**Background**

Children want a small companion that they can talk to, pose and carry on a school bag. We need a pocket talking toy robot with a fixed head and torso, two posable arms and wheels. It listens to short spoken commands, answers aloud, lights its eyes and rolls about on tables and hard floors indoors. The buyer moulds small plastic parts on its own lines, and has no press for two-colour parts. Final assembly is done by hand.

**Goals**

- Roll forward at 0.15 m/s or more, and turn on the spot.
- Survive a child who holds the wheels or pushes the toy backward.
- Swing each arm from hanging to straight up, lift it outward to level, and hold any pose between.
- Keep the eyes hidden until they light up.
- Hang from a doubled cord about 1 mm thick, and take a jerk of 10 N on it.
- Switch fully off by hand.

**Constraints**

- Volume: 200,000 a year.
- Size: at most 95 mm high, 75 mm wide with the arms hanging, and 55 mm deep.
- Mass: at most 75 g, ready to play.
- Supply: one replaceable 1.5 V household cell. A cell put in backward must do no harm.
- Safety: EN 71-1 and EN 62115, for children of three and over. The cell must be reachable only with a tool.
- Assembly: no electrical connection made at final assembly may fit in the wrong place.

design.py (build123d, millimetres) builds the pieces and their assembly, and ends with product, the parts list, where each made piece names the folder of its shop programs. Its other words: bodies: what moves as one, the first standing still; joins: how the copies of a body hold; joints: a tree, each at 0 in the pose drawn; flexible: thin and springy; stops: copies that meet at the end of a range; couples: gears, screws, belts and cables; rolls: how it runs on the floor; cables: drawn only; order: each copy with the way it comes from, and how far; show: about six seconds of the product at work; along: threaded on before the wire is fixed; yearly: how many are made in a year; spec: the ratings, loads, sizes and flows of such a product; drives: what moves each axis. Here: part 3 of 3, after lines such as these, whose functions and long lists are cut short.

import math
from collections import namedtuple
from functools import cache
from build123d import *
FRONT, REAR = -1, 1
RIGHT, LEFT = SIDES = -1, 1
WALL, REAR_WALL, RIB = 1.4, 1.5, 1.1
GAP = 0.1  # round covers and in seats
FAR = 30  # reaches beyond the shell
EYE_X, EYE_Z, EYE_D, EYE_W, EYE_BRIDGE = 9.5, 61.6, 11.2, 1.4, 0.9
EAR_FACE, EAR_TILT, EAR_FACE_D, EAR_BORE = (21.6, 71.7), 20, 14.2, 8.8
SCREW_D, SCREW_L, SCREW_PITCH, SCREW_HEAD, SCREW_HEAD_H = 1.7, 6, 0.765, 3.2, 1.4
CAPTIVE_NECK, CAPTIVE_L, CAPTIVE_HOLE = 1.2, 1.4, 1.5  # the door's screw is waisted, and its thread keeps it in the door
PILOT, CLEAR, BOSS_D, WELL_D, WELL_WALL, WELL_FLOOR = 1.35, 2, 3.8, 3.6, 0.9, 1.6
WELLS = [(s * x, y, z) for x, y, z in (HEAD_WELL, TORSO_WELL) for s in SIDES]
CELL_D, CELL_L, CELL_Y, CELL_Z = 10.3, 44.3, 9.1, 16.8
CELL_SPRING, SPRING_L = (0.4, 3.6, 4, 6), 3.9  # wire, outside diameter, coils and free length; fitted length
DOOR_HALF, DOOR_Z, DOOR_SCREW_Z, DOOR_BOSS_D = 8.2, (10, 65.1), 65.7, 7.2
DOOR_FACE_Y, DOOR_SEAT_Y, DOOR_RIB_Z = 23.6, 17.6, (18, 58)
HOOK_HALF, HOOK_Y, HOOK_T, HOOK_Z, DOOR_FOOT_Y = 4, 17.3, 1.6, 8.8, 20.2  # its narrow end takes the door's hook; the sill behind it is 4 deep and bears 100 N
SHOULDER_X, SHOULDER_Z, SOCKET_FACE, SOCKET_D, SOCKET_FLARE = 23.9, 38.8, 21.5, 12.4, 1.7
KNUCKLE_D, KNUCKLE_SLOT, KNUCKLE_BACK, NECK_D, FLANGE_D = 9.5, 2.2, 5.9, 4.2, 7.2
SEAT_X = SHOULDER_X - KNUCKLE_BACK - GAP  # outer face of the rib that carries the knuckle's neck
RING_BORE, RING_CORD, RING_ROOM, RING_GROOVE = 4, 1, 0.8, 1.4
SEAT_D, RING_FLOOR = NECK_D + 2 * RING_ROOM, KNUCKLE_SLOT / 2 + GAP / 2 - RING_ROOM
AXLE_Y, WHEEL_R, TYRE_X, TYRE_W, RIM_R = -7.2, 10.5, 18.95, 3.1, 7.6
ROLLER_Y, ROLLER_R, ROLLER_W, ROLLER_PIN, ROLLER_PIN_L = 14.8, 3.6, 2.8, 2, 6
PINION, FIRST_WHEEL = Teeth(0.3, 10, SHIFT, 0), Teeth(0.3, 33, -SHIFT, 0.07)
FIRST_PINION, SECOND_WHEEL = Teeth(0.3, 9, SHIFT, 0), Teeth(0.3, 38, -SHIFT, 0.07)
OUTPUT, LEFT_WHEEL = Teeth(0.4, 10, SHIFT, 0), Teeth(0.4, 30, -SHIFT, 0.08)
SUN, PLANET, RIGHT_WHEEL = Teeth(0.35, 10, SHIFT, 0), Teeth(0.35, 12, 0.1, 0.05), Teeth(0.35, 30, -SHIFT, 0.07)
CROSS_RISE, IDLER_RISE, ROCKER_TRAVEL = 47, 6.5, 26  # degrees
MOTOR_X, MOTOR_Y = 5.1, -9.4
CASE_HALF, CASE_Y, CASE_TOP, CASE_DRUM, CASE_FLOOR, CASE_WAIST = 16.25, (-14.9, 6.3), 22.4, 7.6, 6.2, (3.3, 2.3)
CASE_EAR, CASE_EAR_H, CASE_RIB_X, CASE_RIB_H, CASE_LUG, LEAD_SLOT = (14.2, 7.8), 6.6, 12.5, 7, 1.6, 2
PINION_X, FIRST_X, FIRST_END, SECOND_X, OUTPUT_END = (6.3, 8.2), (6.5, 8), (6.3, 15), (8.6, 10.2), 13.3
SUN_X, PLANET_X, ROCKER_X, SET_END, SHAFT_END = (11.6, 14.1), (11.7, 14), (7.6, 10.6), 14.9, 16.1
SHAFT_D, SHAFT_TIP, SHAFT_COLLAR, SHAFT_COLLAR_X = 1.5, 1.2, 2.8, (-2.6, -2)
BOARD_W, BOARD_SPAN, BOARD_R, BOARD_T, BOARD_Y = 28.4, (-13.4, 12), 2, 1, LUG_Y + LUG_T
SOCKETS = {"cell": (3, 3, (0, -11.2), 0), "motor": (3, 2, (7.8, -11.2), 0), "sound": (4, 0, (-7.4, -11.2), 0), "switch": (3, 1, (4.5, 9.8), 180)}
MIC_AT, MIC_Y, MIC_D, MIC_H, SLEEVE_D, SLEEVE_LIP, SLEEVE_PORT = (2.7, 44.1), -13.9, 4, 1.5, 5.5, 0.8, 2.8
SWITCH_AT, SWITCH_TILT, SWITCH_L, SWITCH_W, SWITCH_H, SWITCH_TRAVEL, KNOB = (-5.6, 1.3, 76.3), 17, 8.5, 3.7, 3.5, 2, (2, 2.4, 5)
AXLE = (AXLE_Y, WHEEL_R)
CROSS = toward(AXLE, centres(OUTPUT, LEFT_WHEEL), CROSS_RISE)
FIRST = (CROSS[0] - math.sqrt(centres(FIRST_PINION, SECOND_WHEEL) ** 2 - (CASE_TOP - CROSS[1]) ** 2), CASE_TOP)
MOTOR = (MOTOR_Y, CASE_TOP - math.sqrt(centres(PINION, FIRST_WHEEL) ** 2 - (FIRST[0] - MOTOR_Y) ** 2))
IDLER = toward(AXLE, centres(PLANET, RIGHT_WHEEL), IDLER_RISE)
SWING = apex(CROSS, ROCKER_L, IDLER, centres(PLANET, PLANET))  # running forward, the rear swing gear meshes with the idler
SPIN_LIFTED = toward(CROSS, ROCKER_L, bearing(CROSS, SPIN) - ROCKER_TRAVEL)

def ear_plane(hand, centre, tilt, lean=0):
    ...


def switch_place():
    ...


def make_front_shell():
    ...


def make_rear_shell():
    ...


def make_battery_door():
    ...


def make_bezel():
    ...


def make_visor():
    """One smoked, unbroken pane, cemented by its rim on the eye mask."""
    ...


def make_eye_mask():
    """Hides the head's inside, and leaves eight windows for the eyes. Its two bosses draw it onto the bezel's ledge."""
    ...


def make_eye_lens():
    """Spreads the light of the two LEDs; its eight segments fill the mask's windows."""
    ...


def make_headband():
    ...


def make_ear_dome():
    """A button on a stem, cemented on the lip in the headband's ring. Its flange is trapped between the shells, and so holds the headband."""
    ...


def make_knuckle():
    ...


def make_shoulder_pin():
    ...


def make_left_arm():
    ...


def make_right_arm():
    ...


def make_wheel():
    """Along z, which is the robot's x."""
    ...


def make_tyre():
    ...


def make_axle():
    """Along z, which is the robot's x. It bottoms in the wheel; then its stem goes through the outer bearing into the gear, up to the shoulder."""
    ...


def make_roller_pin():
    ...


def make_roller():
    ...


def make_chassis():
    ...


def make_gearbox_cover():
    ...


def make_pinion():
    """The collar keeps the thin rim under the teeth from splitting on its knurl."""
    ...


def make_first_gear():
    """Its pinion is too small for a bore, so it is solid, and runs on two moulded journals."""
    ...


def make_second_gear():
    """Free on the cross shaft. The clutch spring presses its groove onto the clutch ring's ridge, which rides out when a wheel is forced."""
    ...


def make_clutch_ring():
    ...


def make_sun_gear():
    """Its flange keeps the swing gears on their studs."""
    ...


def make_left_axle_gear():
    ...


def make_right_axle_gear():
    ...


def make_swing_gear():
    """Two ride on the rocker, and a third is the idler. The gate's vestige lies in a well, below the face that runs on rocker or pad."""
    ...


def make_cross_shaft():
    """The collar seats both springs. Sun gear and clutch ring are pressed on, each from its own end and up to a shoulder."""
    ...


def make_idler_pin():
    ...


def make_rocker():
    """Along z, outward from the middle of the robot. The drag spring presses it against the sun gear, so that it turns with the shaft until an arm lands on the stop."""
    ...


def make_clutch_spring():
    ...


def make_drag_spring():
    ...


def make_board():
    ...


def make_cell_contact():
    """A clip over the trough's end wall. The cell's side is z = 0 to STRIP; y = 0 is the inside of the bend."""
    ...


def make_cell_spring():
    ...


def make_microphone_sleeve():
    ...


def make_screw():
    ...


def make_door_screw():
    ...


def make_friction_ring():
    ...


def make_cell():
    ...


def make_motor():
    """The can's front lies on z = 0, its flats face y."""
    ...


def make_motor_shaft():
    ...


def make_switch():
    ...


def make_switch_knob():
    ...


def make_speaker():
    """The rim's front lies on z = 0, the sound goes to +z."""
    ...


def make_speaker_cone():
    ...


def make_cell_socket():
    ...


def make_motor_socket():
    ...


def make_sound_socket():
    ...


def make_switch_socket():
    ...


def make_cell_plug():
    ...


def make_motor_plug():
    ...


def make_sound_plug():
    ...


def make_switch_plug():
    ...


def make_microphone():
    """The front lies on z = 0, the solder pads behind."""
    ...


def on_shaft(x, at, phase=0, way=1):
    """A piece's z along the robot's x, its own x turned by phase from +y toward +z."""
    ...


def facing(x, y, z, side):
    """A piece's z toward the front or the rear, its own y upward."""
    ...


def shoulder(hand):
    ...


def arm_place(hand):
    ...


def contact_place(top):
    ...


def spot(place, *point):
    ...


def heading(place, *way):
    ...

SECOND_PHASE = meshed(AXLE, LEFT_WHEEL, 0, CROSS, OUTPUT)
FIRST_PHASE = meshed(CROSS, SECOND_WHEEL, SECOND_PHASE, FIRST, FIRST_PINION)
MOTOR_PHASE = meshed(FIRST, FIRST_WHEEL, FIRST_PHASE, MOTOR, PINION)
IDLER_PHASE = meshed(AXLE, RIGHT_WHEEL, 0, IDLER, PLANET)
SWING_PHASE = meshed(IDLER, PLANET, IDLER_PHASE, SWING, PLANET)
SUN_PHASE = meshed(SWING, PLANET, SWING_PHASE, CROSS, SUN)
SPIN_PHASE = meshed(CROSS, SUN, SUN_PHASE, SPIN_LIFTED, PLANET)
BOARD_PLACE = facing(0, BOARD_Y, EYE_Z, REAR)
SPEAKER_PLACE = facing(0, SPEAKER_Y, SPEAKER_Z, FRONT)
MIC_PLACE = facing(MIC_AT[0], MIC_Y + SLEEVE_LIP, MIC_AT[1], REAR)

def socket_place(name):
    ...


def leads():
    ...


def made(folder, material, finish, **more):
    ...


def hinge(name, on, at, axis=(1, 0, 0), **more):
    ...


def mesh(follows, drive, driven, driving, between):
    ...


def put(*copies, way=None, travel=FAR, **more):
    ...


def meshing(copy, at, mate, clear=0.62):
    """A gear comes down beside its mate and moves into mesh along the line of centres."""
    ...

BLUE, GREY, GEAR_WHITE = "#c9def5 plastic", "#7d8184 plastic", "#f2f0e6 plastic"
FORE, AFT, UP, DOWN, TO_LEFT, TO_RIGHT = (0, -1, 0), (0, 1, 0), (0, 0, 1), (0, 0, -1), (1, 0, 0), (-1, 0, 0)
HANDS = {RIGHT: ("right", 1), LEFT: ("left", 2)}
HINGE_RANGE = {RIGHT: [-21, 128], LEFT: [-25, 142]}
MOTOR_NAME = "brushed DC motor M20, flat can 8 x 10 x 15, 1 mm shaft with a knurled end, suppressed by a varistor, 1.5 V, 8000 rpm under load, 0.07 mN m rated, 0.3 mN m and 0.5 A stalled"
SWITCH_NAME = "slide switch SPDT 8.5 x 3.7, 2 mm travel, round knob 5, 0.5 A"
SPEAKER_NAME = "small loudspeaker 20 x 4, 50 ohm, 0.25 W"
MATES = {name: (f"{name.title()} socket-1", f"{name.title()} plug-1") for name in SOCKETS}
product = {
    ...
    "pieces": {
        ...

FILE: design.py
        "Drag spring": made("drag_spring", "spring steel", "nickel"),
        "Rocker": made("rocker", "PA6", "black plastic"),
        "Axle": made("axle", "cold-heading steel C10C", "nickel"),
        "Cross shaft": made("cross_shaft", "cold-heading steel C10C", "nickel"),
        "Idler pin": made("idler_pin", "cold-heading steel C10C", "nickel"),
        "Roller pin": made("roller_pin", "cold-heading steel C10C", "nickel"),
        "Wheel": made("wheel", "ABS", BLUE),
        "Tyre": made("tyre", "TPE", "black rubber"),
        "Roller": made("roller", "ABS", BLUE),
        "Board": made("board", "FR4", "green"),
        "Cell contact": made("cell_contact", "brass C260", "nickel", flexible=True),
        "Cell spring": made("cell_spring", "spring steel", "nickel"),
        "Microphone sleeve": made("microphone_sleeve", "silicone", "black rubber"),
        "Screw": {"bought": f"TAPPING {SCREW_D}x{SCREW_L}", "finish": "blackened steel"},
        "Door screw": {"bought": f"captive tapping screw {SCREW_D}x{SCREW_L}, waisted under the head", "material": "steel", "finish": "blackened steel", "grams": 0.16,
                       "threads": [{"male": True, "d": SCREW_D, "pitch": -SCREW_PITCH, "from": [0, 0, -CAPTIVE_L], "to": [0, 0, -SCREW_L]}]},
        "Friction ring": {"bought": f"ORING {RING_BORE}x{RING_CORD}", "material": "rubber NBR", "finish": "black rubber"},
        "Cell": {"bought": "CELL AAA", "grams": 11.5},
        "Motor": {"bought": MOTOR_NAME, "material": "steel", "finish": "zinc steel", "grams": 4.6},
        "Motor shaft": {"bought": MOTOR_NAME, "material": "steel", "finish": "steel", "grams": 0.04},
        "Switch": {"bought": SWITCH_NAME, "material": "zinc steel", "finish": "zinc steel", "grams": 0.24},
        "Switch knob": {"bought": SWITCH_NAME, "material": "acetal (POM)", "finish": "black plastic", "grams": 0.04},
        "Speaker": {"bought": SPEAKER_NAME, "material": "zinc steel", "finish": "zinc steel", "grams": 2.45},
        "Speaker cone": {"bought": SPEAKER_NAME, "material": "polyester film", "finish": "black", "grams": 0.08, "flexible": True},
        "Microphone": {"bought": "electret microphone 4015, 4 across and 1.5 high, 2 V, 0.5 mA", "material": "aluminium", "finish": "aluminium", "grams": 0.06},
        **{f"{name.title()} socket": {"bought": f"PicoBlade 53047-0{ways}10 upright socket, 1.25 pitch, 1 A" + f", pin {key} left out" * bool(key), "material": "PA6", "finish": "ivory plastic", "grams": 0.025 * ways}
           for name, (ways, key, _, _) in SOCKETS.items()},
        **{f"{name.title()} plug": {"bought": f"PicoBlade 51021-0{ways}00 keyed plug with crimped contacts, 1 A" + f", way {key} closed" * bool(key), "material": "PA6", "finish": "ivory plastic", "grams": 0.02 * ways}
           for name, (ways, key, _, _) in SOCKETS.items()},
    },
    "bodies": {
        "frame": ["Front shell-1"],
        **{f"{name} wheel": [f"Wheel-{n}", f"Tyre-{n}", f"Axle-{n}", f"{name.title()} axle gear-1"] for name, n in HANDS.values()},
        "roller": ["Roller-1", "Roller pin-1"],
        "rotor": ["Motor shaft-1", "Pinion-1"],
        "first gear": ["First gear-1"],
        "cross shaft": ["Cross shaft-1", "Second gear-1", "Clutch ring-1", "Clutch spring-1", "Drag spring-1", "Sun gear-1"],
        "rocker": ["Rocker-1"],
        "swing gear": ["Swing gear-1"],
        "spin gear": ["Swing gear-2"],
        "idler": ["Swing gear-3"],
        **{f"{name} shoulder swing": [f"Knuckle-{n}", f"Shoulder pin-{n}"] for name, n in HANDS.values()},
        **{f"{name} shoulder hinge": [f"{name.title()} arm-1", f"Friction ring-{n + 2}"] for name, n in HANDS.values()},
        "switch": ["Switch knob-1"],
    },
    "joins": [
        *[[f"Axle-{n}", hub, "press"] for name, n in HANDS.values() for hub in (f"Wheel-{n}", f"{name.title()} axle gear-1")],
        *[[f"Tyre-{n}", f"Wheel-{n}", "press"] for n in (1, 2)],
        *[[f"Shoulder pin-{n}", f"Knuckle-{n}", "press"] for n in (1, 2)],
        *[[f"Ear dome-{n}", "Headband-1", "glue"] for n in (1, 2)],
        *[join for socket_name, plug_name in MATES.values() for join in ([socket_name, "Board-1", "solder"], [plug_name, socket_name, "press"])],
        *[[f"Cell contact-{n}", "Rear shell-1", "clamp"] for n in (1, 2)],  # the clips grip the end walls, and their barbs keep them in
        ["Motor shaft-1", "Pinion-1", "press"],
        ["Idler pin-1", "Chassis-1", "press"],
        ["Cross shaft-1", "Clutch ring-1", "press"],
        ["Cross shaft-1", "Sun gear-1", "press"],
        ["Visor-1", "Eye mask-1", "glue"],
        ["Switch-1", "Headband-1", "press"],
        ["Roller pin-1", "Roller-1", "press"],
        ["Cell spring-1", "Cell contact-1", "solder"],
        ["Speaker-1", "Front shell-1", "glue"],
        ["Microphone sleeve-1", "Front shell-1", "press"],
        ["Microphone-1", "Microphone sleeve-1", "press"],
    ],
    "joints": [
        *[hinge(f"{name} wheel", "frame", (hand * CASE_HALF, *AXLE)) for hand, (name, _) in HANDS.items()],
        hinge("roller", "frame", (0, ROLLER_Y, ROLLER_R)),
        hinge("rotor", "frame", (MOTOR_X, *MOTOR)),
        hinge("first gear", "frame", (SECOND_X[0], *FIRST)),
        hinge("cross shaft", "frame", (0, *CROSS)),
        hinge("rocker", "frame", (-ROCKER_X[1], *CROSS), range=[0, ROCKER_TRAVEL], holds_by=["Drag spring-1", "Rocker-1"]),
        hinge("swing gear", "rocker", (-sum(PLANET_X) / 2, *SWING)),
        hinge("spin gear", "rocker", (-sum(PLANET_X) / 2, *SPIN_LIFTED)),
        hinge("idler", "frame", (-sum(PLANET_X) / 2, *IDLER)),
        *[hinge(f"{name} shoulder swing", "frame", (hand * SEAT_X, 0, SHOULDER_Z), TO_RIGHT, holds_by=[f"Friction ring-{n}", f"Knuckle-{n}"]) for hand, (name, n) in HANDS.items()],
        *[hinge(f"{name} shoulder hinge", f"{name} shoulder swing", shoulder(hand).position, heading(shoulder(hand), 0, -hand, 0), range=HINGE_RANGE[hand], holds_by=[f"Friction ring-{n + 2}", f"Knuckle-{n}"])
          for hand, (name, n) in HANDS.items()],
        {"name": "switch", "type": "slide", "on": "frame", "moves": "switch", "at": spot(switch_place(), 0, 0, SWITCH_H), "axis": heading(switch_place(), 1, 0, 0), "range": [0, SWITCH_TRAVEL]},
    ],
    "stops": [{"joint": "rocker", "at": end, "between": ["Rocker-1", "Chassis-1"]} for end in (0, ROCKER_TRAVEL)],
    # The right wheel is coupled as it runs forward; in reverse the spin gear drives its axle gear without the idler
    "couples": [
        mesh("cross shaft", "left wheel", OUTPUT, LEFT_WHEEL, ["Second gear-1", "Left axle gear-1"]),
        mesh("first gear", "cross shaft", FIRST_PINION, SECOND_WHEEL, ["First gear-1", "Second gear-1"]),
        mesh("rotor", "first gear", PINION, FIRST_WHEEL, ["Pinion-1", "First gear-1"]),
        mesh("swing gear", "cross shaft", PLANET, SUN, ["Swing gear-1", "Sun gear-1"]),
        mesh("spin gear", "cross shaft", PLANET, SUN, ["Swing gear-2", "Sun gear-1"]),
        mesh("idler", "swing gear", PLANET, PLANET, ["Swing gear-3", "Swing gear-1"]),
        mesh("right wheel", "idler", RIGHT_WHEEL, PLANET, ["Right axle gear-1", "Swing gear-3"]),
    ],
    # Behind cell, fuse and bridge the motor gives 0.07 mN m at 7300 rpm and 0.24 stalled; through 41.8:1 at 70% that is 175 rpm at the wheels, 0.19 m/s.
    # The one motor drives both wheels, which share this torque; it is listed on the left one
    "drives": [{"joint": "left wheel", "by": ["Motor-1", "Motor shaft-1"], "rated": 0.002, "peak": 0.007, "speed": 1050}],
    "rolls": {"along": list(FORE), "wheels": [["left wheel", "Tyre-2"], ["right wheel", "Tyre-1"], ["roller", "Roller-1"]], "driven_by": "left wheel"},
    # Cell rail, 1.5 V, 0.7 A at most: AAA cell - contacts - red and black lead - the cell's plug (1 A) - resettable fuse on the board. It feeds the motor (0.4 A stalled)
    #   through a bridge of four MOSFETs (1.5 A) and the motor's plug; the gates are pulled down, so the bridge is shut whenever the logic rail is off.
    # Switched rail, 1.5 V, 0.35 A at most on a cell run down to 1.1 V: the switch's plug - yellow leads - slide switch (0.5 A). It feeds only the step-up converter.
    # Logic rail, 3.3 V, 0.04 A mean and 0.09 A peak: it feeds the voice chip, its sound memory, the two blue LEDs and, by the four-way plug, the microphone's bias (red and black)
    #   and the speaker (white), which the chip's two PWM pins drive push-pull with 0.06 A peak and 0.09 W.
    # Each lead is soldered to its part before that goes in, but for the two from the cell: they are soldered to the tags once the contacts sit in the rear shell.
    #   These are cut 40 longer, so that the rear shell can lie beside the front, and fold into the open room behind the board; they are drawn without that loop
    "cables": leads(),
    "order": [
        {"group": "motor", "steps": [put("Motor-1", "Motor shaft-1"), put("Pinion-1", way=TO_LEFT)]},
        {"group": "swing", "steps": [put("Rocker-1"), put("Swing gear-1", "Swing gear-2", way=TO_RIGHT)]},
        {"group": "cross shaft", "steps": [put("Cross shaft-1"), put("Clutch spring-1", way=TO_LEFT), put("Second gear-1", way=TO_LEFT), put("Clutch ring-1", way=TO_LEFT),
                                           put("Drag spring-1", way=TO_RIGHT), put("@swing", way=TO_RIGHT), put("Sun gear-1", way=TO_RIGHT)]},
        *[{"group": f"{name} wheel", "steps": [put(f"Wheel-{n}"), put(f"Tyre-{n}", way=(-hand, 0, 0)), put(f"Axle-{n}", way=(-hand, 0, 0))]} for hand, (name, n) in HANDS.items()],
        {"group": "drive", "steps": [
            put("Chassis-1"), put("Left axle gear-1", "Right axle gear-1", way=UP), meshing("Swing gear-3", IDLER, AXLE), put("Idler pin-1", way=TO_RIGHT),
            put("@right wheel", way=TO_RIGHT), put("@left wheel", way=TO_LEFT), put("@motor", way=UP), put("@cross shaft", way=UP), put("First gear-1", way=UP),
            put("Gearbox cover-1", way=UP), put("Screw-7", "Screw-8", way=UP), put("Roller-1", way=DOWN), put("Roller pin-1", way=TO_LEFT)]},
        *[{"group": f"{name} tongue", "steps": [put(f"{name.title()} arm-1"), put(f"Friction ring-{n + 2}", way=heading(arm_place(hand), 0, 1, 0))]} for hand, (name, n) in HANDS.items()],
        *[{"group": f"{name} arm", "steps": [put(f"Knuckle-{n}"), put(f"Friction ring-{n}", way=(-hand, 0, 0)), put(f"@{name} tongue", way=heading(arm_place(hand), 0, 0, -1)),
                                             put(f"Shoulder pin-{n}", way=heading(shoulder(hand), 0, -1, 0))]} for hand, (name, n) in HANDS.items()],
        {"group": "visor", "steps": [put("Eye mask-1"), put("Visor-1", way=FORE), put("Eye lens-1", way=AFT)]},
        {"group": "board", "steps": [put("Board-1"), put(*[socket_name for socket_name, _ in MATES.values()], way=AFT)]},
        {"group": "microphone", "steps": [put("Microphone sleeve-1"), put("Microphone-1", way=AFT)]},
        {"group": "headband", "steps": [put("Headband-1"), *[put(f"Ear dome-{n}", way=ear_plane(hand, EAR_FACE, EAR_TILT).z_dir) for hand, (_, n) in HANDS.items()],
                                        put("Switch-1", "Switch knob-1", way=heading(switch_place(), 0, 0, -1))]},
        {"group": "minus contact", "steps": [put("Cell contact-1"), put("Cell spring-1", way=UP)]},
        {"group": "back", "steps": [put("Rear shell-1"), put("@minus contact", way=AFT), put("Cell contact-2", way=AFT)]},
        put("Front shell-1"), put("Bezel-1", way=FORE), put("@visor", way=FORE), put("@board", way=AFT), put("Screw-5", "Screw-6", way=AFT),
        put("Speaker-1", "Speaker cone-1", way=AFT), put("@microphone", way=AFT), put("@drive", way=AFT),
        put("@right arm", way=AFT, travel=2 * FAR), put("@left arm", way=AFT, travel=2 * FAR), put("@headband", way=AFT),
        put(*[plug_name for _, plug_name in MATES.values()], way=AFT),
        put("@back", way=AFT), put("Screw-1", "Screw-2", "Screw-3", "Screw-4", way=AFT), put("Cell-1", way=AFT),
        put("Battery door-1", turn={"at": [0, DOOR_FOOT_Y + 1.4, DOOR_Z[0]], "axis": list(TO_RIGHT), "angle": 25}, way=(0, 1, 0.3)), put("Door screw-1", way=AFT, lead=SCREW_PITCH, at=[0, DOOR_SEAT_Y, DOOR_SCREW_Z]),
    ],
    "show": [
        {"light": True, "seconds": 0.6},
        {"move": {"right shoulder swing": 110, "left shoulder swing": -60, "left shoulder hinge": 85}, "seconds": 1.3},
        {"move": {"left wheel": 540}, "seconds": 1.6, "steady": True},
        {"move": {"right shoulder hinge": 80, "left shoulder swing": 60, "left shoulder hinge": 10}, "seconds": 1.1},
        {"move": {"left wheel": 720, "right shoulder swing": 0, "right shoulder hinge": 0, "left shoulder swing": 0, "left shoulder hinge": 0}, "seconds": 1.3},
        {"move": {"switch": SWITCH_TRAVEL}, "light": False, "seconds": 0.4},
    ],
    "spec": {"size": [None, None, 85], "grams": 65, "volts": 1.5, "use": "toy"},
}

if __name__ == "__main__":
    screw, swing_gear, contact = make_screw(), make_swing_gear(), make_cell_contact()
    axle, wheel, tyre, dome, knuckle, pin, ring = make_axle(), make_wheel(), make_tyre(), make_ear_dome(), make_knuckle(), make_shoulder_pin(), make_friction_ring()
    assembly = Compound(children=[
        Location() * make_front_shell(),  # Front shell-1
        Location() * make_rear_shell(),  # Rear shell-1
        Location() * make_battery_door(),  # Battery door-1
        Location() * make_bezel(),  # Bezel-1
        Location() * make_visor(),  # Visor-1
        Location() * make_eye_mask(),  # Eye mask-1
        Location() * make_eye_lens(),  # Eye lens-1
        Location() * make_headband(),  # Headband-1
        *[ear_plane(hand, EAR_FACE, EAR_TILT).location * dome for hand in SIDES],  # Ear dome
        *[shoulder(hand) * Rot(0, 90 - 90 * hand, 0) * knuckle for hand in SIDES],  # Knuckle
        *[shoulder(hand) * Location((0, -KNUCKLE_D / 2, 0), (-90, 0, 0)) * pin for hand in SIDES],  # Shoulder pin
        *[on_shaft(hand * (SEAT_X - GAP - WALL / 2), (0, SHOULDER_Z)) * ring for hand in SIDES],  # Friction ring
        *[arm_place(hand) * facing(0, (RING_FLOOR + KNUCKLE_SLOT / 2) / 2, 0, REAR) * ring for hand in SIDES],  # Friction ring
        arm_place(RIGHT) * make_right_arm(),  # Right arm-1
        arm_place(LEFT) * make_left_arm(),  # Left arm-1
        Location() * make_chassis(),  # Chassis-1
        Location() * make_gearbox_cover(),  # Gearbox cover-1
        on_shaft(MOTOR_X, MOTOR, 90) * make_motor(),  # Motor-1
        on_shaft(MOTOR_X, MOTOR) * make_motor_shaft(),  # Motor shaft-1
        on_shaft(0, MOTOR, MOTOR_PHASE) * make_pinion(),  # Pinion-1
        on_shaft(0, FIRST, FIRST_PHASE) * make_first_gear(),  # First gear-1
        on_shaft(0, CROSS) * make_cross_shaft(),  # Cross shaft-1
        on_shaft(SHAFT_COLLAR_X[1], CROSS) * make_clutch_spring(),  # Clutch spring-1
        on_shaft(0, CROSS, SECOND_PHASE) * make_second_gear(),  # Second gear-1
        on_shaft(0, CROSS, SECOND_PHASE) * make_clutch_ring(),  # Clutch ring-1
        on_shaft(SHAFT_COLLAR_X[0], CROSS, way=RIGHT) * make_drag_spring(),  # Drag spring-1
        on_shaft(0, CROSS, 180, RIGHT) * make_rocker(),  # Rocker-1
        on_shaft(0, CROSS, SUN_PHASE, RIGHT) * make_sun_gear(),  # Sun gear-1
        *[on_shaft(0, at, phase, RIGHT) * swing_gear for at, phase in ((SWING, SWING_PHASE), (SPIN_LIFTED, SPIN_PHASE), (IDLER, IDLER_PHASE))],  # Swing gear
        on_shaft(-SHAFT_END, IDLER) * make_idler_pin(),  # Idler pin-1
        on_shaft(0, AXLE) * make_left_axle_gear(),  # Left axle gear-1
        on_shaft(0, AXLE, way=RIGHT) * make_right_axle_gear(),  # Right axle gear-1
        *[on_shaft(0, AXLE, way=hand) * axle for hand in SIDES],  # Axle
        *[on_shaft(0, AXLE, way=hand) * wheel for hand in SIDES],  # Wheel
        *[on_shaft(hand * TYRE_X, AXLE) * tyre for hand in SIDES],  # Tyre
        on_shaft(0, (ROLLER_Y, ROLLER_R)) * make_roller(),  # Roller-1
        on_shaft(-ROLLER_PIN_L / 2, (ROLLER_Y, ROLLER_R)) * make_roller_pin(),  # Roller pin-1
        BOARD_PLACE * make_board(),  # Board-1
        socket_place("cell") * make_cell_socket(),  # Cell socket-1
        socket_place("cell") * make_cell_plug(),  # Cell plug-1
        socket_place("motor") * make_motor_socket(),  # Motor socket-1
        socket_place("motor") * make_motor_plug(),  # Motor plug-1
        socket_place("sound") * make_sound_socket(),  # Sound socket-1
        socket_place("sound") * make_sound_plug(),  # Sound plug-1
        socket_place("switch") * make_switch_socket(),  # Switch socket-1
        socket_place("switch") * make_switch_plug(),  # Switch plug-1
        SPEAKER_PLACE * make_speaker(),  # Speaker-1
        SPEAKER_PLACE * make_speaker_cone(),  # Speaker cone-1
        facing(MIC_AT[0], MIC_Y, MIC_AT[1], REAR) * make_microphone_sleeve(),  # Microphone sleeve-1
        MIC_PLACE * make_microphone(),  # Microphone-1
        switch_place() * make_switch(),  # Switch-1
        switch_place() * make_switch_knob(),  # Switch knob-1
        *[contact_place(top) * contact for top in (0, 1)],  # Cell contact
        Location((0, CELL_Y, CELL_Z - SPRING_L)) * make_cell_spring(),  # Cell spring-1
        Location((0, CELL_Y, CELL_Z)) * make_cell(),  # Cell-1
        *[facing(x, y + WELL_FLOOR, z, REAR) * screw for x, y, z in WELLS],  # Screw
        *[facing(hand * EYE_X, BOARD_Y + BOARD_T, EYE_Z, REAR) * screw for hand in SIDES],  # Screw
        *[Location((hand * CASE_EAR[0], CASE_EAR[1], CASE_TOP + RIB)) * screw for hand in SIDES],  # Screw
        facing(0, DOOR_SEAT_Y + RIB, DOOR_SCREW_Z, REAR) * make_door_screw(),  # Door screw-1
    ])
